We sell radio equipment for model helicopters and have no servo of our own for the tail. Pilots of 550- to 700-size machines need a fast servo that sets the tail rotor's pitch under the command of a gyro.

1. Volume is 12,000 a year. Works cost should stay under 40 dollars each, bought parts included.
2. At 6 V it must stall at 0.49 N m, hold 0.16 N m for a whole flight and turn 60° in 0.05 s.
3. It must steer at least 60° each way from neutral. The gyro turns lost motion into hunting, so keep it small and tell us the figure.
4. Existing horns must fit: 25-tooth spline, 5.9 mm across and 3 mm long, with an M3 centre screw. The pushrod may sit only 10 mm from the axis.
5. It drops from above, lead attached, into a 41.5 x 20.5 mm opening in a 2 mm frame plate. Four screws on 48 x 10 mm hold it through the usual rubber inserts, which need 4.6 mm holes with 2.5 mm open slots.
6. From its mounting face it may reach 27 mm down and 19 mm up, output shaft included.
7. Mass is at most 70 g.
8. The gyro supplies 4.8 to 6.0 V, up to 3 A, and a command pulse over three 0.64 mm square pins at 2.54 mm pitch. The lead must be at least 200 mm long.
9. A jammed linkage must not burn it out, and a reversed supply must not destroy it.
10. It flies in dry weather, with strong vibration and dust.

We are a precision engineering firm with machining, gear cutting, sheet work, plastic and rubber moulding, and electronics assembly. Regular suppliers do casting, forging, extrusion, powder metal, heat treatment, plating and catalogue parts.

---

**Design decisions**

Heights are from the underside of the servo. x runs along the body from its middle, toward the lead.

**1. Speed and torque from one small motor**

- The shaft must turn at 1,200°/s, or 200 rpm, and stall at 0.49 N m. On a 10 mm horn that is 0.49 / 0.010 = 49 N of side push.
- A tail servo reverses all the time, and the gearing multiplies rotor inertia by the square of its ratio. I therefore take a coreless motor, whose winding carries no iron. A brushless motor would need a three-phase drive and rotor sensing, which would add cost.
- The motor is 17 mm across, with 2 Ω. Lead, bridge and shunt add 0.3 Ω, so at stall it draws 6 / 2.3 = 2.6 A and gives 7.5 mN m.
- With 94.3:1 and 70% efficiency, the output gets 7.5 x 94.3 x 0.7 = 495 mN m. At 18,900 rpm it turns 18,900 / 94.3 = 200 rpm.
- The motor stands upright. Lying down, it would need a crown or bevel stage. Upright, it leaves the other half of the body for the position sensor and the board.

**2. A ratio of 94 in a body 20 mm wide**

- Three equal stages would need 4.55:1 each. With 12 teeth at module 0.4, the last wheel would have 55 teeth and a 22 mm pitch diameter, wider than the 20 mm body.
- Four spur stages fit: 12:48 and 15:45 at module 0.3, then 12:33 and 14:40 at module 0.4.
- The first three centre distances are all 9.0 mm, so the train folds back over itself. The first and third gears share a pin at x = -0.8, and the second runs above the motor at x = -9.8. The output is at x = 10.
- The second wheel is hat-shaped. It stands over a dome that covers the motor pinion and holds the second gear's pin, which saves height.

**3. Lost motion that the gyro would feel**

- A 12-tooth pinion needs a shift of (17 - 12) / 17 = 0.29 to escape undercut. All pinions get +0.3 and their wheels -0.3, which keeps the centre distances standard.
- Each mesh has 0.02 mm of backlash. At the last wheel's 8 mm pitch radius this is 0.14°, and all four meshes add up to 0.23° at the output.
- Pin play brings my estimate to about 0.5°. The pins are therefore bought ground needle rollers of 1.99 mm, which also cost less than pins ground here.

**4. Teeth that last**

- The last mesh carries 0.49 / 0.008 = 61 N, so its wheel is 3.5 mm wide. The first wheel needs only 1 mm.
- All gears are alloy steel except the first wheel. That is phosphor bronze, because it is the fastest wheel and runs against steel.
- The three later pinions are hardened, since their teeth meet more often than those of their wheels. The motor pinion carries only 7.5 / 1.8 = 4.2 N and needs no hardening.
- The output gear is left unhardened. Hardening and grinding would cost money, and I estimate 550 MPa on its flanks at lasting torque against about 650 MPa allowable. At stall they see 550 x √(0.49 / 0.16) = 960 MPa, which they stand only for few load cycles. Before release, tooth life must be worked out with these peaks, and the gear hardened if it is too short.

**5. A side push above the bearings**

- Plain bushes would add play and friction, so the output runs in two ball bearings: 6 x 10 x 3 in the cover and 5 x 9 x 3 below.
- The lower bearing sits 2 mm deep inside the output wheel. Wholly below it, the bearing would reach down to 23.35 mm and foul the first wheel, whose top is at 23.5 mm.
- The bearing centres are 7.35 mm apart, and the push acts 5 mm above the upper one. The lower bearing gets 49 x 5 / 7.35 = 33 N from the rod and 65 x 6.1 / 7.35 = 54 N from the teeth. With the rod level with the spline, that is at most 87 N, against its 170 N static rating.
- The shaft is narrowest at the 5.3 mm neck round the M3 thread. Its torsion is 490 / 26 = 19 MPa.

**6. Knowing the angle, and where to stop**

- A potentiometer under the output costs less than a magnetic sensor with its magnet and chip. Its track wears, and a worn spot gives false angles that can swing the tail round near the pilot. Before release an endurance test must therefore set its service life, and the manual must have it replaced by then.
- An acetal coupler grips the potentiometer's flats without play.
- The controller steers 75° each way, 30° short of the stops. Braking from full speed takes 14°, so steering 90° would leave only 1° to spare. A 2 mm steel pin in the output gear meets ledges in the top cover at 105°, so the full swing is 210° of the potentiometer's 220°.
- The stall force on that pin is 0.49 / 0.00595 = 82 N.

**7. Heat out, axes in line**

- Holding 0.16 N m takes 0.85 A, which puts 0.85² x 2 = 1.4 W into the winding, or about 1.6 W with the current's ripple. Nylon round the motor would trap it, so the centre case is aluminium and closely surrounds the can.
- A constant section suits extrusion. It avoids the draft that a die-cast motor bore would need, and milling from solid would cost more at 12,000 a year.
- Covers and gear deck are glass-filled nylon, which saves mass and lets one moulding carry many seats. The deck holds the feet of all axes. Two pegs place the top cover on it before the pins reach their bushes.

**8. Through the frame with its lead on**

- The body is 40 x 20 mm. The grommet stands out 4 mm at one end, so the servo goes in tilted, lead first.
- The grommet's outer collar widens only sideways, to spare the opening's length during that tilt.

**9. Electronics that survive a jam**

- The board lies beside the motor, in a recess of the case. A foam pad presses on it and keeps its two small plugs in.
- It carries an H-bridge, a gate driver that works from 4 V, and a MOSFET that blocks a reversed supply.
- The controller ends each current pulse at 2.8 A, within the gyro's 3 A. After 2 s of stall it falls back to 0.85 A.

**Making**

- Centre case: extruded, sawn, milled, bored and anodised.
- Covers, deck and coupler: injection moulded. Covers and deck have draft on most deep faces.
- Output gear: metal injection moulded with its spline, because a hob cannot run out in the 0.4 mm neck. Its wheel teeth are hobbed and its bearing seats turned, as sintering shrinkage varies by more than backlash and fits allow.
- Other gears: turned, reamed and hobbed. Each compound gear is a pinion pressed into its wheel, so both can be hobbed freely.
- Bushes: turned brass. Grommet: moulded rubber. Label and pad: die-cut. Board: FR4, populated in our electronics assembly.
- Bought: motor, potentiometer, bearings, pins, screws, connectors and electronic components.

**Assembly and service**

1. Press the compound gears together. Press stop pin, coupler and lower bearing into the output gear, and bushes and upper bearing into the top cover.
2. Press the deck bush and short pin into the deck. Slide in the first gear and press the long pin through it.
3. Press the pinion onto the motor, raise the motor into the deck and fix it with two screws and thread locker. Screw on the potentiometer.
4. Lower the deck into the case. Add the second gear, the output at neutral, then the third gear. Grease, and close the top cover.
5. Crimp the contacts onto the lead, bond it into its grommet and solder it to the board. Seat both, and push in the two plugs.
6. Fit the bottom cover with four 2 x 26 screws from below, then stick on the label and latch the lead's contacts into its plug.

The same four screws open the servo. The second, third and output gears then lift out. The first stays behind its pressed pin.

**Check against the brief**

- Cost: not costed, so the 40 dollars aren't shown; quotes and work times must be summed before release. The brushed motor, potentiometer, extruded case, bought pins and unground output gear serve it.
- Torque at 6 V: not shown. The 495 mN m at stall, against 490, rest on a guessed 70% efficiency; below 69.3% they miss, and a warm winding gives less. The stall torque must be measured, and motor or ratio changed if it falls short. Holding 0.16 N m takes only 0.85 A of the 2.6 A, but depends on the heat. The temperature when holding and the life of the teeth are to be tested.
- Speed at 6 V: 60° in 0.05 s is uncertain even at full speed, as the calculated 200 rpm leave no margin and assume a gear drag that is still to be measured. From a standstill it is missed. Running up takes at least the 14° that braking takes, at half speed on average, which adds 0.01 s or more. To make that up, the shaft needs at least 60 / 0.04 = 1,500°/s, and at the same stall torque the motor then draws 2.6 x 1,500 / 1,200 = 3.3 A, above the gyro's 3 A. Question to the buyer, to be answered before release: may the 0.05 s count at full speed, or else which gives way, the stall torque or the 3 A? The model has only the 1,200°/s drive; for a faster one, motor and ratio must be worked out anew from that answer.
- Travel: met, 75° each way against 60°.
- Lost motion: about 0.5° estimated, to be tested. The estimate leaves out wear.
- Horn: met in size, with 25 teeth, 5.9 mm across and 3 mm long, and an M3 thread. The upper bearing sees 82 + 11 = 93 N, so it is ordered with a static rating of at least 190 N, twice that. A rod on top of the horn loads both bearings more.
- Frame: hole pattern and slots met. The tilted entry is to be tested; I estimate that it needs 41.3 mm of the 41.5 mm.
- Height: met, 24.1 mm of 27 mm down and 16.6 mm of 19 mm up.
- Mass: met. The pieces weigh about 61 g with the plug, and the lead and the board's components add about 4 g, which makes 65 g of the 70 g.
- Supply and plug: the plug's pins and pitch are met. Running from 4.8 V and the 2.8 A limit are to be tested with the firmware. At 4.8 V the stall torque falls to about 0.39 N m.
- Lead: met, over 230 mm against 200 mm.
- Jam and reversed supply: to be tested. Jam protection depends on firmware still to be written.
- Vibration and dust: to be tested. Seams and grommet are closed but not sealed against water.
- Weak spots: the stops are laid out for stall torque, not a hit at full speed. Braking takes 14° of the 30° before them, but a false angle from the potentiometer can still drive the output into them at speed, and there is no clutch. The strength of pin, ledges and teeth is still to be worked out for both cases; if they fail, they must be strengthened or a clutch added. The output gear has the smallest flank margin of the steel wheels.

design.py (build123d, millimetres) builds the pieces and their assembly, and ends with product, the parts list, where each made piece names the folder of its shop programs. Its other words: bodies: what moves as one, the first standing still; joins: how the copies of a body hold; joints: a tree, each at 0 in the pose drawn; stops: copies that meet at the end of a range; couples: gears, screws, belts and cables; cables: drawn only; order: each copy with the way it comes from, and how far; show: about six seconds of the product at work; yearly: how many are made in a year; spec: the ratings, loads, sizes and flows of such a product; drives: what moves each axis; tools: tool points with their payload. Part 1 of 2:

FILE: design.py
"""Standard-size digital tail rotor servo: coreless motor, four metal spur stages, two ball bearings."""
from functools import cache
from math import acos, cos, pi, radians, sin, sqrt, tan

from build123d import *


# The case stack. Covers, deck and centre case share one origin, under the middle of the case.
# It goes, tilted and lead first, into a frame opening of 41.5 x 20.5.
length, width, height, corner_r = 40, 20, 37, 1
seam_low, seam_high = 6.3, 20.3
wall, draft, core_draft = 1, 1, 0.5
screw_x, screw_y, screw_hole, screw_pilot, screw_l = 17.4, 7.4, 2.15, 1.6, 26
screws = [(i * screw_x, j * screw_y) for i in (1, -1) for j in (1, -1)]
lead_in = 0.3

# Gear train: module, pinion teeth, wheel teeth, the pinion's profile shift (the wheel has the opposite)
stage_1, stage_2, stage_3, stage_4 = (0.3, 12, 48, 0.3), (0.3, 15, 45, 0.3), (0.4, 12, 33, 0.3), (0.4, 14, 40, 0.3)
pressure_angle, backlash = 20, 0.01  # off each gear's teeth: 0.02 a mesh, and with the pins' play 0.5 degrees at the output
ratio_1, ratio_2, ratio_3, ratio_4 = (s[2] / s[1] for s in (stage_1, stage_2, stage_3, stage_4))
output_x = 10
middle_x = output_x - stage_4[0] * (stage_4[1] + stage_4[2]) / 2
motor_x = middle_x - stage_1[0] * (stage_1[1] + stage_1[2]) / 2
travel, stop_angle = 75, 105  # each way: under control, and to the hard stops; braking from full speed at the current limit takes 14

# Gears: face widths and seats. Each gear floats by end_play, and wheels that overlap keep wheel_gap between them.
face_1, face_2, face_3, face_4 = 1, 1.5, 2, 3.5
spigot_1, spigot_2, spigot_3, press, proud = 3.5, 3.8, 4.4, 0.02, 0.1
end_play, wheel_gap = 0.2, 0.45
pinion_0_l, pinion_1_l, pinion_2_l, pinion_3_l = 2.6, face_2 + 2 * wheel_gap, wheel_gap + face_3 + proud, face_4 + 2 * wheel_gap
hat_d, hat_bore, hat_roof = 9, 7.4, 1.6
edge = 0.15

# The gears' pins are needle rollers of 2, DIN 5402, sorted to -8/-10 microns. Each is pressed in at its foot and is 0.01 free in the cover
# The gears are reamed oversize: a pinion's bore closes under the spigot when it is pressed into its wheel, and then runs 0.01 to 0.02 free
gear_bore, pin_d, long_pin_l, short_pin_l = 2.01, 1.99, 13.8, 8.8
bush_d, bush_l, bush_bore, bush_press = 3.6, 1.8, 2, 0.04
deck_bush_d, deck_bush_l, deck_bush_bore = 4, 1.7, pin_d - 0.01

# Gear deck. The motor in its seat places the deck in the case, the nest only clocks it, and two pegs place the top cover on the deck.
nest_l, nest_w, nest_r, nest_depth = 38.2, 18.2, 1.6, 1
deck_l, deck_w = nest_l - 0.5, nest_w - 0.2
deck_low, motor_face = seam_high - nest_depth, 20.7
deck_top = motor_face + wall
nest_top, bead_h, bead_l, bead_w = deck_top + 0.1, 0.14, 1.2, 0.4  # the cover closes on the case and crushes four beads on the deck
peg_x, peg_y, peg_d, peg_l, peg_slot, peg_grip = 3.9, 7.3, 1.5, 2.4, 0.3, 0.04
bush_boss_d, post_d, post_bore, rib_t = 5.6, 6.2, 3.2, 0.8
brace_top, brace_flat_r, brace_r, brace_angles = 25, 4, 8.2, (-90, -45, 0, 45, 90)
dome_d, dome_room, dome_top, dome_hub_d, dome_ribs = 6.8, 24.7, 25.6, 4.4, 6

# Heights of the gears' lower faces, at rest
gear_1_z = motor_face + deck_bush_l
wheel_1_z = gear_1_z + proud
wheel_2_z = wheel_1_z + face_1 + wheel_gap
gear_3_z = wheel_1_z + face_1 + pinion_1_l
output_z = gear_3_z + wheel_gap
wheel_3_z = gear_3_z + pinion_3_l
gears_top = wheel_3_z + face_3 + proud
hat_h = gears_top - pinion_2_l - wheel_2_z
gear_2_z = gears_top - pinion_2_l - hat_roof - proud
cover_bush_z = gears_top + end_play
pinion_0_z = deck_top + 0.1
short_pin_z = dome_top - 0.1

# Ball bearings MR106ZZ and MR95ZZ: bore, outside, width. The lower one bears 170 N at rest, twice what stall and pushrod put on it
upper_bearing, lower_bearing = (6, 10, 3), (5, 9, 3)
upper_bearing_z, pocket_depth = cover_bush_z + proud, 2
upper_seat_d, lower_seat_d = upper_bearing[1] - 0.04, lower_bearing[1] - 0.01  # light press fits in nylon and in steel
journal_d, post_seat_d = upper_bearing[0] - 0.01, lower_bearing[0]  # push fits
lower_bearing_z = output_z + pocket_depth - lower_bearing[2]

# Output: standard 25-tooth servo spline with an M3 horn screw
spline_d, spline_root, spline_teeth, spline_top, spline_l, spline_chamfer = 5.9, 5.4, 25, 40.7, 3, 0.45
neck_d, neck_l, horn_thread, horn_chamfer = 5.3, 0.4, 3, 0.2
horn_thread_l, horn_drill_d, horn_drill_l = 5.5, 2.5, 7
shoulder_d, shoulder_top, relief_d, relief_h = 6.8, upper_bearing_z - end_play, 8, 0.2
stop_r, stop_d, stop_l, stop_stand = 5.95, 2, 5, 2.3
stop_hole, stop_vent = 1.99, 1.5  # the m6 pin is pressed in down to a shoulder, and the cover's bearing boss lies over it

# Acetal coupler, pressed into a slot of the output gear. Its four ribs grip the flats of the potentiometer's shaft
key_l, key_w, key_depth, key_press = 5.2, 3.5, 2.8, 0.08
key_z = output_z + pocket_depth + relief_h
blade_t, blade_l, blade_grip = 1.6, 2.5, 0.08
way_l, way_w, grip_rib_r, grip_rib_x = 3.3, 1.8, 0.3, 0.85

# Top cover, outside. Mounting holes on the standard 48 x 10 pattern
tab_z, tab_t, tab_span, tab_w, tab_tip_w, tab_r = 24.1, 2.3, 53.6, 19.9, 19.6, 2
mount_x, mount_y, mount_d, mount_slot, finger_r = 24, 5, 4.6, 2.5, 0.5
gusset_w, gusset_l, gusset_h = 1.2, 5.4, 2
blend_r, brow_r = 0.3, 0.8
top_z, wall_lean, wall_r = 35.7, 0.2, 0.7
slope_x, slope_angle, brow_x = -5, 2, -15.2
nose = [(-17.1, 33.2), (-19, 32.5), (-20.2, 30.8)]
tower_x, tower_w, tower_r, tower_lean, tower_foot = (2, 19.3), 18.4, 2, 0.45, 31
# Hump: x, half width, height where its side starts to round, half width on top
hump = [(-20.5, 7, 30.6, 4.6), (-15, 7.7, 32.6, 6.7), (-10, 8.4, 33.7, 7.3), (-5, 9, 34.5, 7.7), (0, 9.3, 35, 8.2), (7, 9.3, 35.2, 8.5)]
# Coves: x, height at the side wall, then half width and height where they meet hump or tower
coves = [(-20.5, 30.8, 6.8, 30.7), (-17.5, 30.35, 7.2, 31.1), (-14, 31, 7.7, 32.3), (-10, 32.1, 8.25, 33.4), (-5, 33.5, 8.85, 34.5), (0, 34.7, 9.1, 35.3),
         (3.5, 35.4, 9, 35.8), (6.5, 35.6, 8.8, 36), (9, 35.1, 8.7, 35.7), (12, 33.7, 8.8, 34.7), (15, 32.1, 8.9, 33.4), (17.5, 31.7, 8.9, 32.8), (20.5, 32.4, 8.9, 32.6)]
pad_outline, pad_h = [(-4.7, 5.4), (8, 8.15), (14.5, 7.35), (18.3, 4.6)], 0.25
strip_x, strip_w, strip_pitch, strip_h, strip_lengths = -4.2, 1.1, 1.8, 0.15, (5.6, 6.8, 5.7, 4.5, 5.2)
boss_d, boss_foot_d, boss_top, ring_d, recess_d, shaft_hole = 13.4, 14, 36.7, 11, 8.4, 6.3
label_x, label_l, label_w, label_r, label_t, label_gap, label_sink = -10, 8.6, 13.4, 1.1, 0.25, 0.15, 0.2

# Top cover, inside
room_l, room_w, cover_pad_r, roof_z = 37.4, 17.3, 2, 34.6
low_roof = [(-19, 29.2), (-14, 29.8), (-5, 32.3), (3, 34), (8, 34), (15, 30.9), (19, 30.7)]
high_roof = [(-19, 30.6), (-17, 32.1), (-14.6, 34.2), (slope_x, roof_z), (19, roof_z)]
high_room = [(-18.6, 5.7), (-10, 7), (-3, 7.7), (17.7, 7.7)]
bearing_boss_d, pilot_tops = 12.2, (30.5, 29.2)
ledge_t, ledge_l, ledge_z, cradle_depth = 2.9, 5.2, wheel_3_z, 0.5

# Bottom cover
base_edge_r, relief_r, head_z = 1.8, 2.3, 2
post_r, lug_r, lug_h, lug_play = 1.9, 1, 1.2, 0.15
ledge_y, ledge_xs, board_play = 8, (2, 8.5), 0.2

# Centre case
seat_d, ring_wall, void_l, void_w, port_r, port_slit, port_pad_r = 17, 1.4, 37.2, 16.7, 1.15, 1.4, 2.3
lug_y = void_w / 2 - lug_r
lug_xs = (motor_x + sqrt((seat_d / 2 + ring_wall + lug_r) ** 2 - lug_y ** 2), screw_x - port_pad_r - lug_r)

# Coreless motor
can_d, can_l, cap_d, cap_l, motor_nose_d, motor_nose_l = 16.94, 17.4, 13, 2, 5, 0.8
motor_shaft_d, motor_knurl_d, motor_shaft_l, motor_screw_y, motor_room_r = 1.5, 1.55, 3.7, 5.5, 8.65
motor_pinion_bore = motor_shaft_d  # only the knurl bites
motor_pilot_d = motor_nose_d  # a push fit in the deck, which sets the first mesh
motor_tag_z, motor_tags = 2.3, [(sqrt((cap_d / 2) ** 2 - y ** 2) + 1, y) for y in (3.8, 5.4)]

# Potentiometer
pot_l, pot_w, pot_h, pot_nose_d, pot_nose_l, pot_shaft_d = 9.6, 9, 4.5, 4.2, 1, 3
pot_screw_y, pot_ear_w, pot_ear_t, pot_pilot, pot_boss_d, pot_boss_top = 6.5, 3.2, 0.8, 1.2, 3.6, brace_top
pot_tag_x, pot_tag_pitch, pot_tag_l = 4.4, 2.5, 2

# Control board. It lies in a recess of the centre case, and the pad presses on its controller and its two plugs
board_t, board_x, board_w, tongue_x, tongue_w, board_r, board_fillet = 1, (0.3, 17.3), 17.7, 12.8, 9.8, 1.5, 0.6
recess_depth, recess_play = 0.6, 0.1
recess_x, recess_size = (board_x[0] + tongue_x) / 2, (tongue_x - board_x[0] + 2 * recess_play, board_w + 2 * recess_play)
board_z = seam_low + recess_depth - board_t
lead_holes, wire_hole = [(13.6, y) for y in (2.2, 0, -2.2)], 1
wire_notch = (1.6, -2.1)
foam_x, foam_l, foam_w, foam_r, foam_t = 7.5, 8, 12, 1, 4.5

# Molex Pico-EZmate sockets of 1.2 pitch under the board, for the motor's two wires and the potentiometer's three
motor_socket, pot_socket = (3.9, 5.35), (6, -4.6)
socket_pitch, socket_mouth, socket_back, socket_h, socket_floor, socket_wall, socket_rim = 1.2, 2.5, 2, 1.55, 0.3, 0.5, 1.5
socket_catch, fine_wire_d = 0.15, 0.8
socket_wire_z = board_z - (socket_floor + socket_h) / 2

# Lead, grommet and the three-way servo plug of 2.54 pitch
wire_d, notch_w, notch_h = 1.5, 6.4, 3.2
lead_z = seam_low + notch_h / 2
collar, collar_t, sleeve_l, squeeze, lead_grip = 0.8, 1, 3, 0.3, 0.2
plug_l, plug_w, plug_h, plug_pitch, plug_bevel, contact_l, contact_w = 14, 7.9, 2.6, 2.54, 0.6, 11, 1.5
window_l, lance_l, lance_w, lance_h, lance_play = 3, 2, 0.8, 0.45, 0.15
contact_x = plug_l - 1 - contact_l
# The lead's middle line: x, y, z, heading in plan
lead_line = [(24, 0, lead_z, 0), (33, 0.9, lead_z, 8), (47, 2.2, lead_z, 3), (62, 3.4, lead_z, 7), (75, 5.6, lead_z, 10),
             (90, 2, 5, -45), (93, -12, 1.5, -115), (84, -22, 0.8, -140), (35, -63, 0.8, -140), (34, -78, 0.8, -50), (49, -79, 0.8, 40), (84, -49.5, plug_h / 2, 40)]
plug_at, plug_heading = lead_line[-1][:3], lead_line[-1][3]

FOOT = (Align.CENTER, Align.CENTER, Align.MIN)


def level(z):
    return Plane.XY.offset(z)


def polar(r, angle):
    return r * cos(angle), r * sin(angle)


def mirrored(points):
    """A plan outline from its +y half."""
    return [*[(x, -y) for x, y in points], *points[::-1]]


def tip_d(module, teeth, shift):
    return module * (teeth + 2 + 2 * shift)


def pinion_of(stage):
    return stage[0], stage[1], stage[3]


def wheel_of(stage):
    return stage[0], stage[2], -stage[3]


def involute_gear(module, teeth, shift):
    """The outline of a spur gear, with a tooth on +x."""
    angle, pitch_r = radians(pressure_angle), module * teeth / 2
    base_r, tip_r, root_r = pitch_r * cos(angle), tip_d(module, teeth, shift) / 2, pitch_r - module * (1.25 - shift)
    thick = module * (pi / 2 + 2 * shift * tan(angle)) - backlash

    def half(r):
        roll = acos(min(base_r / r, 1))
        return thick / (2 * pitch_r) + tan(angle) - angle - tan(roll) + roll

    start_r, step = max(base_r, root_r + 0.25 * module), 2 * pi / teeth
    flank = [start_r + (tip_r - start_r) * f for f in (0, 0.12, 0.35, 0.65, 1)]
    with BuildLine() as tooth:
        for side in (-1, 1):
            Spline(*[polar(r, side * half(r)) for r in flank])
        ThreePointArc(polar(tip_r, -half(tip_r)), (tip_r, 0), polar(tip_r, half(tip_r)))
        ThreePointArc(polar(start_r, half(start_r)), polar(root_r, step / 2), polar(start_r, step - half(start_r)))
    with BuildSketch() as outline:
        make_face([e.rotate(Axis.Z, 360 * k / teeth) for k in range(teeth) for e in tooth.edges()])
    return outline.sketch


def turned(points, x=0):
    """A body of revolution about z from its (radius, height) outline."""
    with BuildPart() as body:
        with BuildSketch(Plane.XZ):
            Polygon(*points, align=None)
        revolve(axis=Axis.Z)
    return Pos(x, 0) * body.part


def teeth(gear, z, face, low=0, high=0):
    """A toothed body from z up, with its tips chamfered at the ends that slide into mesh."""
    r, top = tip_d(*gear) / 2, z + face
    foot = [(r - low, z), (r + edge, z + low + edge)] if low else [(r + edge, z)]
    head = [(r + edge, top - high - edge), (r - high, top)] if high else [(r + edge, top)]
    with BuildPart() as body:
        with BuildSketch(level(z)):
            add(involute_gear(*gear))
        extrude(amount=face)
        if low or high:
            add(turned([(0, z), *foot, *head, (0, top)]), mode=Mode.INTERSECT)
    return body.part


def nest(x, size, r, mouth, floor):
    """A pocket with round corners and a lead-in at its mouth."""
    way = 1 if floor > mouth else -1
    with BuildPart() as pocket:
        for z, wider in ((mouth, lead_in), (mouth + way * lead_in, 0), (floor, 0)):
            with BuildSketch(level(z)), Locations((x, 0)):
                RectangleRounded(size[0] + 2 * wider, size[1] + 2 * wider, r + wider)
        loft(ruled=True)
    return pocket.part


def corner_pads(r):
    """Rounded pads round the four case screws that run out into the corners."""
    with BuildSketch() as pads:
        with Locations(*[(x + (5 - r) * x / screw_x, y + (5 - r) * y / screw_y) for x, y in screws]):
            RectangleRounded(10, 10, r)
    return pads.sketch


def under(profile, floor):
    """All that lies under a side profile of (x, z) points."""
    with BuildPart() as prism:
        with BuildSketch(Plane.XZ):
            Polygon((profile[0][0], floor), (profile[-1][0], floor), *profile[::-1], align=None)
        extrude(amount=width, both=True)
    return prism.part


label_plane = Plane((label_x, 0, top_z + (label_x - slope_x) * tan(radians(slope_angle))), x_dir=(cos(radians(slope_angle)), 0, sin(radians(slope_angle))),
                    z_dir=(-sin(radians(slope_angle)), 0, cos(radians(slope_angle))))


def hump_section(x, half, round_z, top_half):
    foot, crest = (half + 0.06 * (round_z - tab_z), tab_z + tab_t), top_z + 0.1
    with BuildSketch(Plane.YZ.offset(x)) as section:
        with BuildLine():
            for s in (1, -1):
                Line((s * foot[0], foot[1]), (s * half, round_z))
                Bezier((s * half, round_z), (s * (half - 0.08 * (crest - round_z)), round_z + 0.8 * (crest - round_z)), (s * top_half, crest))
            Line((top_half, crest), (-top_half, crest))
            Line(foot, (-foot[0], foot[1]))
        make_face()
    return section.sketch


def cove_section(x, edge_z, half, crease_z):
    side, foot, rise = width / 2 + 0.1, tab_z - 1, crease_z - edge_z
    with BuildSketch(Plane.YZ.offset(x)) as section:
        with BuildLine():
            for s in (1, -1):
                Line((s * side, foot), (s * side, edge_z - 0.25))
                Bezier((s * side, edge_z - 0.25), (s * (side - 0.4), edge_z + 0.2), (s * (half + 0.3), edge_z + 0.1 * rise), (s * half, crease_z))
            Line((half, crease_z), (-half, crease_z))
            Line((side, foot), (-side, foot))
        make_face()
    return section.sketch


@cache
def top_cover_skin():
    """The top cover's outer body."""
    with BuildPart() as walls:
        for z, lean in ((tab_z, 0), (height, wall_lean)):
            with BuildSketch(level(z)):
                RectangleRounded(length - 2 * lean, width - 2 * lean, wall_r)
        loft()
    with BuildPart() as tower:
        for z, lean in ((tower_foot, 0), (top_z + 0.05, tower_lean)):
            with BuildSketch(level(z)), Locations((sum(tower_x) / 2, 0)):
                RectangleRounded(tower_x[1] - tower_x[0] - 2 * lean, tower_w - 2 * lean, tower_r)
        loft()
        fillet(tower.edges().group_by(Axis.Z)[-1], 0.4)
    with BuildPart() as tabs:
        with BuildSketch(level(tab_z)) as plan:
            root = length / 2 - corner_r
            Polygon(*mirrored([(-tab_span / 2, tab_tip_w / 2), (-root, tab_w / 2), (root, tab_w / 2), (tab_span / 2, tab_tip_w / 2)]), align=None)
            fillet([v for v in plan.vertices() if abs(v.X) > mount_x], tab_r)
            with GridLocations(2 * mount_x, 2 * mount_y, 2, 2):
                Circle(mount_d / 2, mode=Mode.SUBTRACT)
            with GridLocations(tab_span, 2 * mount_y, 2, 2):
                Rectangle(tab_span - 2 * mount_x, mount_slot, mode=Mode.SUBTRACT)
            fillet([v for v in plan.vertices() if abs(v.X) > tab_span / 2 - 0.01 and abs(v.Y) < mount_y + mount_slot / 2 + 0.01], finger_r)
        extrude(amount=tab_t)
        fillet(tabs.edges().group_by(Axis.Z)[-1], blend_r)
    tab_top, end = tab_z + tab_t, length / 2 - wall_lean * tab_t / (height - tab_z)
    with BuildPart() as gussets:
        with BuildSketch(Plane.XZ):
            Polygon((end - 0.5, tab_z + 1), (end + gusset_l + 1, tab_z + 1), (end + gusset_l + 1, tab_top - gusset_h / gusset_l), (end - 0.5, tab_top + gusset_h + 0.2), align=None)
        extrude(amount=gusset_w / 2, both=True)
        fillet(gussets.edges().sort_by(Axis.Z)[-3:].filter_by(lambda e: e.length > gusset_l), blend_r)
        # The blend at the tab's root
        with BuildSketch(Plane.XZ):
            with Locations((end + blend_r - 0.01, tab_top + blend_r - 0.01)):
                Rectangle(2 * blend_r, 2 * blend_r, align=(Align.MAX, Align.MAX))
                Circle(blend_r, mode=Mode.SUBTRACT)
        extrude(amount=width / 2 - wall_r, both=True)
        mirror(about=Plane.YZ)
    with BuildPart() as boss:
        add(turned([(0, top_z + pad_h), (boss_foot_d / 2, top_z + pad_h), (boss_d / 2, boss_top), (ring_d / 2, boss_top), (ring_d / 2 - 0.05, height),
                    (recess_d / 2 + 0.05, height), (recess_d / 2, boss_top), (0, boss_top)], output_x))
        fillet(boss.edges().filter_by(GeomType.CIRCLE).sort_by(SortBy.RADIUS)[-2], blend_r)
    with BuildPart() as skin:
        # Gear housing: hump, tower and the coves beside them, trimmed to the crest line and the walls
        loft([hump_section(*row) for row in hump])
        add(tower.part)
        loft([cove_section(*row) for row in coves])
        with BuildSketch(Plane.XZ) as crest:
            brow = (brow_x, top_z + (brow_x - slope_x) * tan(radians(slope_angle)))
            Polygon((nose[-1][0], seam_high), (length, seam_high), (length, top_z), (slope_x, top_z), brow, *nose, align=None)
            fillet([v for v in crest.vertices() if nose[-1][0] + 0.1 < v.X < brow_x - 0.1], 1.5)
            fillet([v for v in crest.vertices() if abs(v.X - brow_x) < 0.01], brow_r)
        extrude(amount=width, both=True, mode=Mode.INTERSECT)
        add(walls.part, mode=Mode.INTERSECT)
        # Skirt
        with BuildSketch(level(tab_z)):
            RectangleRounded(length, width, corner_r)
        extrude(amount=seam_high - tab_z, taper=core_draft)
        # Mounting tabs with open holes, and their ribs
        add([tabs.part, gussets.part])
        # Raised pad with five strips, and the stepped boss round the shaft
        with BuildSketch(level(top_z)):
            with BuildLine():
                flank = ThreePointArc(*pad_outline[:3])
                TangentArc(pad_outline[2], pad_outline[3], tangent=flank % 1)
                mirror(about=Plane.XZ)
                for x, y in (pad_outline[0], pad_outline[3]):
                    Line((x, y), (x, -y))
            make_face()
        extrude(amount=pad_h)
        with BuildSketch(level(top_z + pad_h)):
            for k, strip_l in enumerate(strip_lengths):
                with Locations((strip_x + strip_l / 2, (k - 2) * strip_pitch)):
                    RectangleRounded(strip_l, strip_w, 0.2)
        extrude(amount=strip_h)
        add(boss.part)
        # Recess for the label
        with BuildSketch(label_plane):
            RectangleRounded(label_l + 2 * label_gap, label_w + 2 * label_gap, label_r + label_gap)
        extrude(amount=label_sink, both=True, mode=Mode.SUBTRACT)
    return skin.part


def bush_seat(x, d, floor, mouth):
    """The seat of a pin bush, with its lead-in."""
    r, way = d / 2, 1 if mouth > floor else -1
    return turned([(0, floor), (r, floor), (r, mouth - way * lead_in), (r + lead_in, mouth), (0, mouth)][::way], x)


def stop_ledges():
    """Two ledges, backed by the pegs' posts, each with a cradle that takes the stop pin on its whole flank."""
    with BuildPart() as ledges:
        with BuildSketch(level(ledge_z)):
            for s in (1, -1):
                with Locations(Location((output_x, 0), s * stop_angle)):
                    with Locations((upper_bearing[1] / 2 + ledge_l / 2, s * (stop_d / 2 - cradle_depth + ledge_t / 2))):
                        Rectangle(ledge_l, ledge_t)
                    with Locations((stop_r, 0)):
                        Circle(stop_d / 2 + 0.02, mode=Mode.SUBTRACT)
        extrude(amount=roof_z + 0.4 - ledge_z, taper=-core_draft)
    return ledges.part


def top_cover_pegs():
    """Two pegs that enter the deck before the gear pins reach their bushes."""
    r, tip = peg_d / 2, nest_top - peg_l
    with BuildPart() as pegs:
        with Locations((peg_x, peg_y), (peg_x, -peg_y)):
            add(turned([(0, tip), (r - lead_in, tip), (r, tip + lead_in), (r, nest_top), (0, nest_top)]))
    return pegs.part


@cache
def top_cover_room():
    """All that is hollow in the top cover."""
    with BuildPart() as roof:
        for z, lean in ((low_roof[0][1] - 1, 0), (top_z, 0.1)):
            with BuildSketch(level(z)) as plan:
                Polygon(*mirrored([(x - lean * x / length * 2, y - lean) for x, y in high_room]), align=None)
                fillet(plan.vertices().group_by(Axis.X)[-1], 4)
                fillet(plan.vertices().group_by(Axis.X)[0], 2)
        loft()
        add(under(high_roof, seam_high), mode=Mode.INTERSECT)
        add(under(low_roof, seam_high))
    with BuildPart() as room:
        # Room for the gears, under a roof that follows hump and coves
        with BuildSketch(level(nest_top)):
            RectangleRounded(room_l, room_w, 0.5)
            add(corner_pads(cover_pad_r), mode=Mode.SUBTRACT)
            with Locations((output_x, 0)):
                Circle(room_w / 2 - 0.03)
        extrude(amount=top_z - nest_top, taper=core_draft)
        add(roof.part, mode=Mode.INTERSECT)
        # Nest for the gear deck, and the two pegs on their posts
        add(nest(0, (nest_l, nest_w), corner_r, seam_high, nest_top))
        with BuildSketch(level(nest_top)):
            for s in (1, -1):
                with Locations((peg_x, s * peg_y)):
                    Circle(peg_d / 2 + 0.05)
                with Locations((peg_x, s * (peg_y + 1))):
                    Rectangle(rib_t, 2)
        extrude(amount=top_z - nest_top, taper=-core_draft, mode=Mode.SUBTRACT)
        add(top_cover_pegs(), mode=Mode.SUBTRACT)
        # Bosses for the bearing and the bushes, tied by a rib, and the two stop ledges
        with BuildSketch(level(upper_bearing_z)):
            with Locations((output_x, 0)):
                Circle(bearing_boss_d / 2)
            with Locations((middle_x, 0), (motor_x, 0)):
                Circle(bush_boss_d / 2)
        extrude(amount=3, taper=-draft, mode=Mode.SUBTRACT)
        with BuildSketch(level(upper_bearing_z + 0.5)), Locations(((motor_x + output_x) / 2, 0)):
            Rectangle(output_x - motor_x, rib_t)
        extrude(amount=2, mode=Mode.SUBTRACT)
        add(stop_ledges(), mode=Mode.SUBTRACT)
        # Seats, the shaft's hole and the screws' pilot holes
        seat_r, seat_top = upper_seat_d / 2, upper_bearing_z + upper_bearing[2]
        add(turned([(0, upper_bearing_z), (seat_r + lead_in, upper_bearing_z), (seat_r, upper_bearing_z + lead_in), (seat_r, seat_top), (seat_r - 0.5, seat_top),
                    (seat_r - 0.5, seat_top + 0.1), (shaft_hole / 2, seat_top + 0.1), (shaft_hole / 2, boss_top), (0, boss_top)], output_x))
        add([bush_seat(x, bush_d, cover_bush_z + bush_l, cover_bush_z) for x in (middle_x, motor_x)])
        with Locations((middle_x, 0, cover_bush_z + bush_l)):
            Cylinder(pin_d / 2 + end_play, 2 * end_play, align=FOOT)
        for x, pilot_top in zip((screw_x, -screw_x), pilot_tops):
            with Locations((x, screw_y), (x, -screw_y)):
                add(turned([(0, nest_top), (screw_hole / 2, nest_top), (screw_pilot / 2, nest_top + lead_in), (screw_pilot / 2 - 0.07, pilot_top), (0, pilot_top)]))
    return room.part


def make_top_cover():
    with BuildPart() as cover:
        add(top_cover_skin())
        add(top_cover_room(), mode=Mode.SUBTRACT)
        add(top_cover_pegs())
    return cover.part


@cache
def deck_skin():
    """The gear deck's outer body, with what stands on it."""
    with BuildPart() as braces:
        with BuildSketch(level(deck_top)):
            for angle in brace_angles:
                with Locations(Location((output_x, 0), angle)):
                    Rectangle(brace_r + 1, rib_t, align=(Align.MIN, Align.CENTER))
        extrude(amount=brace_top - deck_top, taper=core_draft)
        add(turned([(0, deck_top), (brace_r, deck_top), (brace_r - 0.05, deck_top + 0.5), (brace_flat_r, brace_top), (0, brace_top)], output_x), mode=Mode.INTERSECT)
    with BuildPart() as skin:
        with BuildSketch(level(deck_low)):
            RectangleRounded(deck_l, deck_w, nest_r)
        extrude(amount=deck_top - deck_low, taper=core_draft)
        chamfer(skin.edges().group_by(Axis.Z)[-1], edge)
        chamfer(skin.edges().group_by(Axis.Z)[0], lead_in)
        extrude(corner_pads(screw_hole / 2), amount=height, mode=Mode.SUBTRACT)
        # A bead beside each screw, and a square hole and a slot whose flats yield to the cover's round pegs
        with Locations((0, 0, deck_top)), GridLocations(2 * screw_x - screw_hole / 2 - cover_pad_r, 2 * screw_y + bead_l, 2, 2):
            Box(bead_w, bead_l, bead_h, align=FOOT)
        for y, slot in ((peg_y, 0), (-peg_y, peg_slot)):
            for z, wider in ((deck_low, -peg_grip), (deck_top - lead_in, -peg_grip), (deck_top, lead_in)):
                with BuildSketch(level(z)), Locations((peg_x, y)):
                    RectangleRounded(peg_d + wider, peg_d + wider + slot, 0.3)
            loft(ruled=True, mode=Mode.SUBTRACT)
        # Post for the lower bearing, its five braces, and the bosses of the potentiometer's screws
        spigot_r, post_top = post_seat_d / 2, lower_bearing_z + lower_bearing[2] - 0.1
        add(turned([(0, deck_top), (post_d / 2, deck_top), (post_d / 2 - 0.05, lower_bearing_z), (spigot_r, lower_bearing_z), (spigot_r, post_top - lead_in),
                    (spigot_r - lead_in / 2, post_top), (0, post_top)], output_x))
        add(braces.part)
        with BuildSketch(level(deck_top)), Locations((output_x, pot_screw_y), (output_x, -pot_screw_y)):
            Circle(pot_boss_d / 2)
        extrude(amount=pot_boss_top - deck_top, taper=core_draft)
        # Boss for the middle pin's bush; beside the motor, bush and pin stop on the floor of its seat
        with Locations((middle_x, 0, deck_top)):
            Cylinder(deck_bush_d / 2 + 1.4, gear_1_z - proud - deck_top, align=FOOT)
        add(bush_seat(middle_x, deck_bush_d, motor_face, gear_1_z), mode=Mode.SUBTRACT)
        # Ribbed dome over the motor pinion, which holds the short pin
        with BuildSketch(level(deck_top)), Locations((motor_x, 0)):
            Circle(dome_d / 2)
        extrude(amount=dome_top - deck_top, taper=core_draft)
        with BuildSketch(level(dome_top)), Locations((motor_x, 0)):
            Circle(dome_hub_d / 2)
        extrude(amount=gear_2_z - dome_top, taper=core_draft)
        with BuildSketch(level(dome_top)), Locations((motor_x, 0)), PolarLocations(dome_hub_d / 2, dome_ribs):
            Rectangle(2, rib_t)
        extrude(amount=gear_2_z - dome_top - 0.6)
        hole_r = (pin_d - press) / 2
        add(turned([(0, short_pin_z), (hole_r, short_pin_z), (hole_r, gear_2_z - lead_in), (hole_r + lead_in / 2, gear_2_z), (0, gear_2_z)], motor_x), mode=Mode.SUBTRACT)
    return skin.part


@cache
def deck_room():
    """All that is hollow in the gear deck, open from below."""
    with BuildPart() as room:
        # Only over the motor is the deck thin
        with BuildSketch(level(deck_low)):
            with Locations((motor_x, 0)):
                Circle(motor_room_r)
                Rectangle(6.4, width)
            with Locations((-length / 2, 0)):
                Rectangle(5, 5)
        extrude(amount=motor_face - deck_low)
        # The motor's pilot and pinion, and the window through which the first wheel reaches it
        with BuildSketch(level(motor_face)):
            with Locations((middle_x, 0)):
                Rectangle(tip_d(*wheel_of(stage_1)) + 0.5, width)
            with Locations((motor_x, 0)):
                Circle(dome_d / 2 + 0.3, mode=Mode.INTERSECT)
                Circle(motor_pilot_d / 2)
        extrude(amount=dome_room - motor_face, taper=core_draft)
        # The potentiometer's pilot and shaft
        nose_r, nose_top, bore_r, post_top = pot_nose_d / 2 + 0.01, deck_low + pot_nose_l + 0.1, post_bore / 2, lower_bearing_z + lower_bearing[2]
        add(turned([(0, deck_low), (nose_r + lead_in, deck_low), (nose_r, deck_low + lead_in), (nose_r, nose_top), (bore_r + 0.08, nose_top + 0.5), (bore_r, post_top), (0, post_top)], output_x))
        with Locations(*[(motor_x, s * motor_screw_y, motor_face) for s in (1, -1)]):
            Cylinder(0.9, wall, align=FOOT)
        with Locations(*[(output_x, s * pot_screw_y, deck_low) for s in (1, -1)]):
            Cone(pot_pilot / 2 + 0.05, pot_pilot / 2, pot_boss_top - deck_low, align=FOOT)
    return room.part


def make_gear_deck():
    with BuildPart() as deck:
        add(deck_skin())
        add(deck_room(), mode=Mode.SUBTRACT)
    return deck.part


@cache
def bottom_cover_skin():
    """The bottom cover's outer body, with eased edges and a relief for each screw head."""
    with BuildPart() as skin:
        with BuildSketch(level(seam_low)):
            RectangleRounded(length, width, corner_r)
        extrude(amount=-seam_low, taper=draft)
        extrude(corner_pads(relief_r), amount=head_z, mode=Mode.SUBTRACT)
        fillet([e for e in skin.edges().group_by(Axis.Z)[0] if e.length > 2 * relief_r], base_edge_r)
    return skin.part


@cache
def bottom_cover_room():
    """All that is hollow in the bottom cover."""
    with BuildPart() as room:
        with BuildSketch(level(seam_low)):
            Rectangle(length - 2 * wall, width - 2 * wall)
        extrude(amount=wall - seam_low, taper=draft)
        fillet(room.edges().group_by(Axis.Z)[0], base_edge_r - wall)
        extrude(corner_pads(relief_r + 0.8), amount=head_z + 0.9, mode=Mode.SUBTRACT)
        with BuildSketch(level(seam_low)):
            add(corner_pads(post_r))
            with Locations((motor_x, 0)):
                Circle(motor_room_r, mode=Mode.SUBTRACT)
        extrude(amount=head_z - seam_low, taper=-core_draft, mode=Mode.SUBTRACT)
        # Ledges under the board, and the roots of the lugs
        with BuildSketch(level(board_z - board_play)), Locations(*[(x, s * (ledge_y + 1)) for x in ledge_xs for s in (1, -1)]):
            Rectangle(rib_t, 2)
        extrude(amount=-board_z, taper=-core_draft, mode=Mode.SUBTRACT)
        with BuildSketch(level(seam_low)), Locations(*[(x, s * (lug_y + 1)) for x in lug_xs for s in (1, -1)]):
            SlotCenterToCenter(2, 2 * (lug_r - lug_play), rotation=90)
        extrude(amount=-seam_low, taper=-core_draft, mode=Mode.SUBTRACT)
        with Locations(*[(x, y, head_z) for x, y in screws]):
            Cone(screw_hole / 2, screw_hole / 2 + 0.04, seam_low - head_z, align=FOOT)
    return room.part


def bottom_cover_lugs():
    """Four lugs that locate the cover in the corners of the centre case."""
    r, top = lug_r - lug_play, seam_low + lug_h
    with BuildPart() as lugs:
        with Locations(*[(x, s * lug_y) for x in lug_xs for s in (1, -1)]):
            add(turned([(0, seam_low), (r, seam_low), (r - 0.02, top - lead_in), (r - lead_in, top), (0, top)]))
    return lugs.part


def make_bottom_cover():
    with BuildPart() as cover:
        add(bottom_cover_skin())
        add(bottom_cover_room(), mode=Mode.SUBTRACT)
        add(bottom_cover_lugs())
    return cover.part


def case_section(seat):
    """The extruded section: motor seat, a room for board and potentiometer, and four open screw channels."""
    ring_r, end_x, port_y = seat_d / 2 + ring_wall, void_l / 2, screw_y - port_pad_r
    on_ring = ring_r / (ring_r + lug_r)
    with BuildSketch() as void:
        with BuildLine():
            ring = RadiusArc((motor_x + ring_r, 0), (motor_x + on_ring * (lug_xs[0] - motor_x), on_ring * lug_y), -ring_r)
            nook = RadiusArc(ring @ 1, (lug_xs[0], void_w / 2), lug_r)
            side = Line(nook @ 1, (lug_xs[1], void_w / 2))
            nook = RadiusArc(side @ 1, (screw_x - port_pad_r, lug_y), lug_r)
            pad = RadiusArc(nook @ 1, (screw_x, port_y), -(lug_y - port_y))
            FilletPolyline(pad @ 1, (end_x, port_y), (end_x, 0), radius=0.4)
            mirror(about=Plane.XZ)
        make_face()
    with BuildSketch() as section:
        RectangleRounded(length, width, corner_r)
        add(void.sketch, mode=Mode.SUBTRACT)
        with Locations((motor_x, 0)):
            Circle(seat / 2, mode=Mode.SUBTRACT)
        for x, y in screws:
            with Locations(Location((x, y), 45 if x * y > 0 else -45)):
                Circle(port_r, mode=Mode.SUBTRACT)
                with Locations((-1.5 * x / screw_x, 0)):
                    Rectangle(3, port_slit, mode=Mode.SUBTRACT)
    return section.sketch


def make_centre_case():
    with BuildPart() as case:
        with BuildSketch(level(seam_low)):
            add(case_section(seat_d))
        extrude(amount=seam_high - seam_low)
        # Nest for the gear deck, lead-in for the motor, recess for the board and notch for the grommet
        add(nest(0, (nest_l, nest_w), nest_r, seam_high, deck_low), mode=Mode.SUBTRACT)
        add(turned([(0, deck_low - 2 * lead_in), (seat_d / 2 - lead_in, deck_low - 2 * lead_in), (seat_d / 2 + lead_in, deck_low), (0, deck_low)], motor_x), mode=Mode.SUBTRACT)
        add(nest(recess_x, recess_size, board_r + recess_play, seam_low, seam_low + recess_depth), mode=Mode.SUBTRACT)
        with Locations((length / 2, 0, seam_low)):
            Box(4, notch_w, notch_h, align=FOOT, mode=Mode.SUBTRACT)
    return case.part


def make_label():
    with BuildPart() as label:
        with BuildSketch():
            RectangleRounded(label_l, label_w, label_r)
        extrude(amount=label_t)
    return label.part


def make_foam_pad():
    with BuildPart() as pad:
        with BuildSketch():
            RectangleRounded(foam_l, foam_w, foam_r)
        extrude(amount=foam_t)
    return pad.part


def grommet_bore():
    """Smaller than the lead, which is pulled in and bonded with cyanoacrylate over the whole length."""
    with BuildPart() as bore:
        with BuildSketch(Plane.YZ):
            SlotOverall(3 * wire_d - lead_grip, wire_d - lead_grip)
        extrude(amount=8, both=True)
    return bore.part


def grommet_body():
    """A neck that notch and bottom cover squeeze onto the lead, a collar inside that takes its pull, and a tapered sleeve; x = 0 is the outside of the wall.
    The outer collar stands out only sideways, so that it clears the frame."""
    neck_l = (length - void_l) / 2
    with BuildPart() as body:
        with BuildSketch(Plane.YZ):
            Rectangle(notch_w + squeeze, notch_h + squeeze)
        extrude(amount=-neck_l)
        with BuildSketch(Plane.YZ.offset(-neck_l - collar_t)):
            RectangleRounded(notch_w + 2 * collar, notch_h + 2 * collar, 0.6)
        extrude(amount=collar_t)
        with BuildSketch(Plane.YZ):
            RectangleRounded(notch_w + 2 * collar, notch_h + squeeze, 0.4)
        extrude(amount=collar_t)
        for x, lean in ((collar_t, 0), (collar_t + sleeve_l, 0.15)):
            with BuildSketch(Plane.YZ.offset(x)):
                RectangleRounded(notch_w - 2 * lean, notch_h - 2 * lean, 1.2)
        loft()
    return body.part


def make_grommet():
    with BuildPart() as grommet:
        add(grommet_body())
        add(grommet_bore(), mode=Mode.SUBTRACT)
    return grommet.part


def bore_with_lead_in(d, bore_l, low=0, high=0):
    """A bore from z = 0, with the chamfers of its two ends."""
    r = d / 2
    foot = [(r + low, 0), (r, low)] if low else [(r, 0)]
    head = [(r, bore_l - high), (r + high, bore_l)] if high else [(r, bore_l)]
    return turned([(0, 0), *foot, *head, (0, bore_l)])


def toothed_pinion(stage, teeth_l, spigot_d, spigot_l, spigot_below):
    """A pinion with the knurled spigot that is pressed into its wheel."""
    with BuildPart() as pinion:
        with Locations((0, 0, 0 if spigot_below else teeth_l)):
            Cylinder((spigot_d + press) / 2, spigot_l, align=FOOT)
        chamfer(pinion.edges().sort_by(Axis.Z)[0 if spigot_below else -1], edge)
        add(teeth(pinion_of(stage), spigot_l, teeth_l, high=lead_in) if spigot_below else teeth(pinion_of(stage), 0, teeth_l, low=lead_in))
        add(bore_with_lead_in(gear_bore, teeth_l + spigot_l, edge, edge), mode=Mode.SUBTRACT)
    return pinion.part


def make_motor_pinion():
    with BuildPart() as pinion:
        add(teeth(pinion_of(stage_1), 0, pinion_0_l, high=lead_in))
        add(bore_with_lead_in(motor_pinion_bore, pinion_0_l, low=edge), mode=Mode.SUBTRACT)
    return pinion.part


def make_first_wheel():
    with BuildPart() as wheel:
        add(teeth(wheel_of(stage_1), 0, face_1))
        add(bore_with_lead_in(spigot_1, face_1, high=edge), mode=Mode.SUBTRACT)
    return wheel.part


def make_first_pinion():
    return toothed_pinion(stage_2, pinion_1_l, spigot_1, face_1 + proud, True)


def make_second_wheel():  # hat-shaped, to stand over the deck's dome
    with BuildPart() as wheel:
        add(teeth(wheel_of(stage_2), 0, face_2))
        Cylinder(hat_d / 2, hat_h, align=FOOT)
        chamfer(wheel.edges().sort_by(Axis.Z)[-1], lead_in)
        Cylinder(hat_bore / 2, hat_h - hat_roof, align=FOOT, mode=Mode.SUBTRACT)
        add(bore_with_lead_in(spigot_2, hat_h, high=edge), mode=Mode.SUBTRACT)
    return wheel.part


def make_second_pinion():
    return toothed_pinion(stage_3, pinion_2_l, spigot_2, hat_roof + proud, True)


def make_third_wheel():
    with BuildPart() as wheel:
        add(teeth(wheel_of(stage_3), 0, face_3))
        add(bore_with_lead_in(spigot_3, face_3, low=edge), mode=Mode.SUBTRACT)
    return wheel.part


def make_third_pinion():
    return toothed_pinion(stage_4, pinion_3_l, spigot_3, face_3 + proud, False)


def spline_outline():
    """25 vee teeth, each with a narrow land and a narrow root."""
    corners = ((spline_root, -0.42), (spline_d, -0.1), (spline_d, 0.1), (spline_root, 0.42))
    return [polar(d / 2, (k + f) * 2 * pi / spline_teeth) for k in range(spline_teeth) for d, f in corners]


def spline(foot, top):
    r = spline_d / 2
    with BuildPart() as shaft:
        with BuildSketch(level(foot)):
            Polygon(*spline_outline(), align=None)
        extrude(amount=top - foot)
        add(turned([(0, foot), (r + edge, foot), (r + edge, top - spline_chamfer - edge), (r - spline_chamfer, top), (0, top)]), mode=Mode.INTERSECT)
    return shaft.part


def make_output_gear():
    top, journal_r = spline_top - output_z, journal_d / 2
    spline_z, shoulder_z = top - spline_l, shoulder_top - output_z
    with BuildPart() as gear:
        add(spline(spline_z, top))
        # Shoulder, journal and neck
        neck_z, neck_r = spline_z - neck_l, neck_d / 2
        add(turned([(0, face_4), (shoulder_d / 2, face_4), (shoulder_d / 2, shoulder_z), (journal_r, shoulder_z), (journal_r, neck_z - edge), (journal_r - edge, neck_z),
                    (neck_r, neck_z), (neck_r, spline_z), (0, spline_z)]))
        # Wheel, bearing pocket, slot for the coupler and hole for the stop pin
        add(teeth(wheel_of(stage_4), 0, face_4))
        pocket_r = lower_seat_d / 2
        add(turned([(0, 0), (pocket_r + edge, 0), (pocket_r, edge), (pocket_r, pocket_depth), (relief_d / 2, pocket_depth), (relief_d / 2, pocket_depth + relief_h),
                    (0, pocket_depth + relief_h)]), mode=Mode.SUBTRACT)
        with BuildSketch(level(pocket_depth + relief_h)):
            SlotOverall(key_l, key_w)
        extrude(amount=key_depth, mode=Mode.SUBTRACT)
        with Locations((stop_r, 0, face_4)):
            CounterBoreHole(stop_vent / 2, stop_hole / 2, stop_l - stop_stand, face_4)
        # Thread for the horn screw
        r, drill_r = horn_thread / 2, horn_drill_d / 2
        add(turned([(0, top - horn_drill_l - 0.75), (drill_r, top - horn_drill_l), (drill_r, top - horn_thread_l), (r, top - horn_thread_l), (r, top - horn_chamfer), (r + horn_chamfer, top), (0, top)]),
            mode=Mode.SUBTRACT)
    return gear.part


def make_coupler():
    """The way through it is longer than the shaft is wide, so that it passes torque and little else."""
    with BuildPart() as coupler:
        with BuildSketch():
            SlotOverall(key_l + key_press, key_w + key_press)
        extrude(amount=key_depth)
        chamfer(coupler.edges().group_by(Axis.Z)[-1], lead_in)
        with BuildSketch():
            RectangleRounded(way_l, way_w, 0.4)
            with GridLocations(2 * grip_rib_x, blade_t - blade_grip + 2 * grip_rib_r, 2, 2):
                Circle(grip_rib_r, mode=Mode.SUBTRACT)
        extrude(amount=key_depth, mode=Mode.SUBTRACT)
        # Lead-in for the shaft
        for z, wider in ((0, lead_in / 2), (2 * lead_in, -lead_in)):
            with BuildSketch(level(z)):
                RectangleRounded(way_l + 2 * wider, way_w + 2 * wider, 0.4 + wider)
        loft(mode=Mode.SUBTRACT)
    return coupler.part


def knurled_bush(outside, bush_length, bore):
    """The pin enters at z = 0."""
    with BuildPart() as bush:
        Cylinder((outside + bush_press) / 2, bush_length, align=FOOT)
        chamfer(bush.edges().filter_by(GeomType.CIRCLE), edge)
        add(bore_with_lead_in(bore, bush_length, low=lead_in), mode=Mode.SUBTRACT)
    return bush.part


def make_pin_bush():
    return knurled_bush(bush_d, bush_l, bush_bore)


def make_deck_bush():
    return knurled_bush(deck_bush_d, deck_bush_l, deck_bush_bore)


def board_outline(inset=0):
    """One corner is notched for the potentiometer's wires."""
    side, tongue, left = board_w / 2 - inset, tongue_w / 2 - inset, board_x[0] + inset
    notch_x, notch_y = (v + inset for v in wire_notch)
    body = mirrored([(left, side), (tongue_x - inset, side), (tongue_x - inset, tongue), (board_x[1] - inset, tongue)])
    return [(notch_x, -side), *body[1:], (left, notch_y), (notch_x, notch_y)]


def make_control_board():
    with BuildPart() as board:
        with BuildSketch() as outline:
            Polygon(*board_outline(), align=None)
            fillet([v for v in outline.vertices() if abs(v.Y) > board_w / 2 - 0.01], board_r)
            fillet([v for v in outline.vertices() if abs(v.Y) < tongue_w / 2 + 0.01], board_fillet)
            with Locations(*lead_holes):
                Circle(wire_hole / 2, mode=Mode.SUBTRACT)
        extrude(amount=board_t)
    return board.part


# Bought parts


def make_motor():
    """Can, fixed magnet and brush cap with two tags; z = 0 is the front face. The cap is open, so that an anvil backs the shaft while the pinion is pressed on."""
    r, bore_r, back = can_d / 2, motor_shaft_d / 2 + 0.02, -can_l - cap_l
    with BuildPart() as motor:
        add(turned([(bore_r, motor_nose_l), (bore_r, -13.5), (6.2, -13.5), (6.2, -2.8), (r - 0.9, -2.8), (r - 0.9, -can_l + 1), (3, -can_l + 1), (3, back + 0.6), (bore_r, back + 0.6), (bore_r, back),
                    (cap_d / 2, back), (cap_d / 2, -can_l), (r - lead_in, -can_l), (r, -can_l + lead_in), (r, -lead_in), (r - lead_in, 0), (motor_nose_d / 2, 0),
                    (motor_nose_d / 2, motor_nose_l - 0.2), (motor_nose_d / 2 - 0.2, motor_nose_l)]))
        with Locations((0, motor_screw_y), (0, -motor_screw_y)):
            Hole(0.8, 2.6)
        with Locations(*[(x - 1, y, motor_tag_z - motor_face) for x, y in motor_tags]):
            Box(2, 1, 0.4)
    return motor.part


def make_motor_rotor():
    """Shaft with its knurled end, commutator and the self-supporting cup winding."""
    r, knurl_r, knurl_z = motor_shaft_d / 2, motor_knurl_d / 2, motor_nose_l + 0.3
    return turned([(0, -can_l - cap_l), (r, -can_l - cap_l), (r, -18), (1.6, -18), (1.6, -15.5), (7.3, -15.5), (7.3, -3.3), (6.5, -3.3), (6.5, -14.3), (r, -14.3),
                   (r, knurl_z - edge), (knurl_r, knurl_z), (knurl_r, motor_shaft_l - edge), (r - edge, motor_shaft_l), (0, motor_shaft_l)])


def make_potentiometer():
    """z = 0 is the face of body and ears."""
    with BuildPart() as pot:
        with BuildSketch():
            RectangleRounded(pot_l, pot_w, 1)
        extrude(amount=-pot_h)
        with BuildSketch():
            SlotCenterToCenter(2 * pot_screw_y, pot_ear_w, rotation=90)
            with Locations((0, pot_screw_y), (0, -pot_screw_y)):
                Circle(0.9, mode=Mode.SUBTRACT)
        extrude(amount=-pot_ear_t)
        Cylinder(pot_nose_d / 2, pot_nose_l, align=FOOT)
        with Locations(*[(-pot_tag_x, k * pot_tag_pitch, -pot_h - pot_tag_l) for k in (-1, 0, 1)]):
            Box(0.3, 1, pot_tag_l, align=FOOT)
        with Locations((0, 0, pot_nose_l)):
            Hole(pot_shaft_d / 2 + 0.02, pot_h)
    return pot.part


def make_potentiometer_shaft():
    """Its end has two flats for the coupler, and is chamfered all round."""
    foot, flats_z = pot_nose_l - pot_h, key_z - relief_h - deck_low
    half, top = blade_t / 2, flats_z + blade_l
    with BuildPart() as shaft:
        with Locations((0, 0, foot)):
            Cylinder(pot_shaft_d / 2, top - foot, align=FOOT)
        chamfer(shaft.edges().sort_by(Axis.Z)[-1], lead_in)
        with BuildSketch(Plane.YZ):
            Polygon((half, flats_z), (pot_shaft_d, flats_z), (pot_shaft_d, top), (half - lead_in, top), (half, top - lead_in), align=None)
            mirror(about=Plane.YZ)
        extrude(amount=pot_shaft_d, both=True, mode=Mode.SUBTRACT)
    return shaft.part


def make_pin(d, pin_l):
    with BuildPart() as pin:
        Cylinder(d / 2, pin_l, align=FOOT)
        chamfer(pin.edges().filter_by(GeomType.CIRCLE), 0.2)
    return pin.part


def wire_plug_body(ways, play):
    """A cut corner keys it, and a catch on each side holds it down; the wires leave toward -x, and z = 0 is the board."""
    half, back = ((ways - 1) * socket_pitch + 2 * (socket_rim - socket_wall)) / 2 + play, socket_back - socket_wall + play
    with BuildPart() as body:
        with BuildSketch(level(socket_floor)):
            Polygon((-socket_mouth, -half), (back, -half), (back, half - socket_wall), (back - socket_wall, half), (-socket_mouth, half), align=None)
        extrude(amount=socket_h - socket_floor)
        with BuildSketch(Plane.YZ):
            Polygon(*[(y, z) for z, y in mirrored([(socket_floor, half), (socket_h / 2 + play, half + socket_catch)])][::-1], align=None)
        extrude(amount=0.6 + play, both=True)
    return body.part


def make_wire_plug(ways):
    return wire_plug_body(ways, 0)

def make_wire_socket(ways):
    with BuildPart() as socket:
        with Locations(((socket_back - socket_mouth) / 2, 0)):
            Box(socket_back + socket_mouth, (ways - 1) * socket_pitch + 2 * socket_rim, socket_h, align=FOOT)
        add(wire_plug_body(ways, 0.02), mode=Mode.SUBTRACT)
    return socket.part


def bearing_ring(size, outer):
    bore, outside, wide = size
    split = bore + 0.45 * (outside - bore)
    with BuildPart() as ring:
        with BuildSketch():
            Circle((outside if outer else split) / 2)
            Circle((split + 0.04 if outer else bore) / 2, mode=Mode.SUBTRACT)
        extrude(amount=wide)
        chamfer(ring.edges().filter_by(GeomType.CIRCLE), edge)
    return ring.part


def make_tapping_screw(d, screw_length):
    head_r = 0.95 * d
    with BuildPart() as screw:
        add(turned([(0, -screw_length), (0.1 * d, -screw_length), (d / 2, 0.8 * d - screw_length), (d / 2, 0), (head_r, 0), (head_r, 0.8 * d), (0, 0.8 * d)]))
        fillet(screw.edges().sort_by(Axis.Z)[-1], 0.4 * d)
        with BuildSketch(level(0.8 * d)):
            Rectangle(d, 0.22 * d)
            Rectangle(0.22 * d, d)
        extrude(amount=-0.45 * d, mode=Mode.SUBTRACT)
    return screw.part


def make_motor_screw():
    with BuildPart() as screw:
        add(turned([(0, -3), (0.6, -3), (0.8, -2.8), (0.8, 0), (1.6, 0), (1.6, 1.3), (0, 1.3)]))
        fillet(screw.edges().sort_by(Axis.Z)[-1], 0.7)
        with BuildSketch(level(1.3)):
            Rectangle(1.6, 0.35)
            Rectangle(0.35, 1.6)
        extrude(amount=-0.7, mode=Mode.SUBTRACT)
    return screw.part


def make_plug():
    """Two bevelled edges key it in the receiver; x = 0 is the end where the wires enter."""
    with BuildPart() as plug:
        Box(plug_l, plug_w, plug_h, align=(Align.MIN, Align.CENTER, Align.CENTER))
        chamfer(plug.edges().filter_by(Axis.X).group_by(Axis.Z)[0], plug_bevel)
        with Locations(*[(0, k * plug_pitch, 0) for k in (-1, 0, 1)]):
            Box(plug_l - 1, contact_w + 0.1, contact_w + 0.1, align=(Align.MIN, Align.CENTER, Align.CENTER), mode=Mode.SUBTRACT)
            Box(plug_l, 0.9, 0.9, align=(Align.MIN, Align.CENTER, Align.CENTER), mode=Mode.SUBTRACT)
            with Locations((plug_l / 2, 0, plug_h / 2)):
                Box(window_l, 1.2, plug_h / 2, mode=Mode.SUBTRACT)
    return plug.part


def make_contact():
    """A crimp socket for a 0.64 square pin, with the lance that latches in the housing's window."""
    with BuildPart() as contact:
        Box(contact_l, contact_w, contact_w, align=(Align.MIN, Align.CENTER, Align.CENTER))
        with Locations((contact_l, 0, 0)):
            Box(12, 0.64, 0.64, mode=Mode.SUBTRACT)
        with BuildSketch(Plane.XZ), Locations(((plug_l - window_l) / 2 - contact_x + lance_play, contact_w / 2)):
            Polygon((0, 0), (lance_l, 0), (0, lance_h), align=None)
        extrude(amount=lance_w / 2, both=True)
    return contact.part


plug_place = Location(plug_at, (0, 0, plug_heading))

if __name__ == "__main__":
    bush, contact = make_pin_bush(), make_contact()
    case_screw, pot_screw, motor_screw = make_tapping_screw(2, screw_l), make_tapping_screw(1.6, 6), make_motor_screw()
    assembly = Compound(children=[
        Location((0, 0, 0)) * make_centre_case(),  # Centre case-1
        Location((0, 0, 0)) * make_top_cover(),  # Top cover-1
        Location((0, 0, 0)) * make_bottom_cover(),  # Bottom cover-1
        Location((0, 0, 0)) * make_gear_deck(),  # Gear deck-1
        label_plane.offset(-label_sink).location * make_label(),  # Label-1
        Location((output_x, 0, output_z)) * make_output_gear(),  # Output gear-1
        Location((output_x + stop_r, 0, output_z + face_4 + stop_stand - stop_l)) * make_pin(stop_d, stop_l),  # Stop pin-1
        Location((output_x, 0, key_z)) * make_coupler(),  # Coupler-1
        Location((output_x, 0, upper_bearing_z)) * bearing_ring(upper_bearing, False),  # Upper bearing inner ring-1
        Location((output_x, 0, upper_bearing_z)) * bearing_ring(upper_bearing, True),  # Upper bearing outer ring-1
        Location((output_x, 0, lower_bearing_z)) * bearing_ring(lower_bearing, False),  # Lower bearing inner ring-1
        Location((output_x, 0, lower_bearing_z)) * bearing_ring(lower_bearing, True),  # Lower bearing outer ring-1
        Location((middle_x, 0, gear_3_z), (0, 0, 180 / stage_4[1])) * make_third_pinion(),  # Third pinion-1
        Location((middle_x, 0, wheel_3_z)) * make_third_wheel(),  # Third wheel-1
        Location((motor_x, 0, gear_2_z)) * make_second_pinion(),  # Second pinion-1
        Location((motor_x, 0, wheel_2_z)) * make_second_wheel(),  # Second wheel-1
        Location((middle_x, 0, gear_1_z)) * make_first_pinion(),  # First pinion-1
        Location((middle_x, 0, wheel_1_z)) * make_first_wheel(),  # First wheel-1
        Location((motor_x, 0, pinion_0_z), (0, 0, 180 / stage_1[1])) * make_motor_pinion(),  # Motor pinion-1
        Location((middle_x, 0, motor_face)) * make_pin(pin_d, long_pin_l),  # Long pin-1
        Location((motor_x, 0, short_pin_z)) * make_pin(pin_d, short_pin_l),  # Short pin-1
        Location((middle_x, 0, gear_1_z), (180, 0, 0)) * make_deck_bush(),  # Deck bush-1
        *[Location((x, 0, cover_bush_z)) * bush for x in (middle_x, motor_x)],  # Pin bush
        Location((motor_x, 0, motor_face)) * make_motor(),  # Motor-1
        Location((motor_x, 0, motor_face)) * make_motor_rotor(),  # Motor rotor-1
        *[Location((motor_x, s * motor_screw_y, deck_top)) * motor_screw for s in (1, -1)],  # Motor screw
        Location((output_x, 0, deck_low)) * make_potentiometer(),  # Potentiometer-1
        Location((output_x, 0, deck_low)) * make_potentiometer_shaft(),  # Potentiometer shaft-1
        *[Location((output_x, s * pot_screw_y, deck_low - pot_ear_t), (180, 0, 0)) * pot_screw for s in (1, -1)],  # Potentiometer screw
        Location((0, 0, board_z)) * make_control_board(),  # Control board-1
        Location((*motor_socket, board_z), (180, 0, 0)) * make_wire_socket(2),  # Motor socket-1
        Location((*motor_socket, board_z), (180, 0, 0)) * make_wire_plug(2),  # Motor plug-1
        Location((*pot_socket, board_z), (180, 0, 0)) * make_wire_socket(3),  # Potentiometer socket-1
        Location((*pot_socket, board_z), (180, 0, 0)) * make_wire_plug(3),  # Potentiometer plug-1
        Location((foam_x, 0, wall)) * make_foam_pad(),  # Foam pad-1
        Location((length / 2, 0, lead_z)) * make_grommet(),  # Grommet-1
        *[Location((x, y, head_z), (180, 0, 0)) * case_screw for x, y in screws],  # Case screw
        plug_place * make_plug(),  # Plug-1
        *[plug_place * Location((contact_x, k * plug_pitch, 0)) * contact for k in (1, 0, -1)],  # Plug contact
    ])


def lead_wire(k, finish):
    """One wire of the flat lead, from its hole in the board to its contact; k is 1 on the +y side."""
    through = [["case", [*lead_holes[1 - k], board_z + board_t], [1, 0, 1]], ["case", [void_l / 2 - collar_t, k * wire_d, lead_z], [1, 0, 0]]]
    for x, y, z, heading in lead_line[:-1]:
        along = polar(1, radians(heading))
        through.append(["case", [x - k * wire_d * along[1], y + k * wire_d * along[0], z], [*along, 0]])
    for x in (0, contact_x):
        through.append(["case", list((plug_place * Location((x, k * plug_pitch, 0))).position), [*polar(1, radians(plug_heading)), 0]])
    return {"d": wire_d, "finish": finish, "through": through}


def motor_wire(k, finish):
    x, y = motor_tags[k]
    plug = [motor_socket[0] - socket_mouth, motor_socket[1] + (k - 0.5) * socket_pitch, socket_wire_z]
    return {"d": fine_wire_d, "finish": finish, "through": [["case", [motor_x + x, y, motor_tag_z], [1, 0, 0]], ["case", plug, [1, 0, 0]]]}
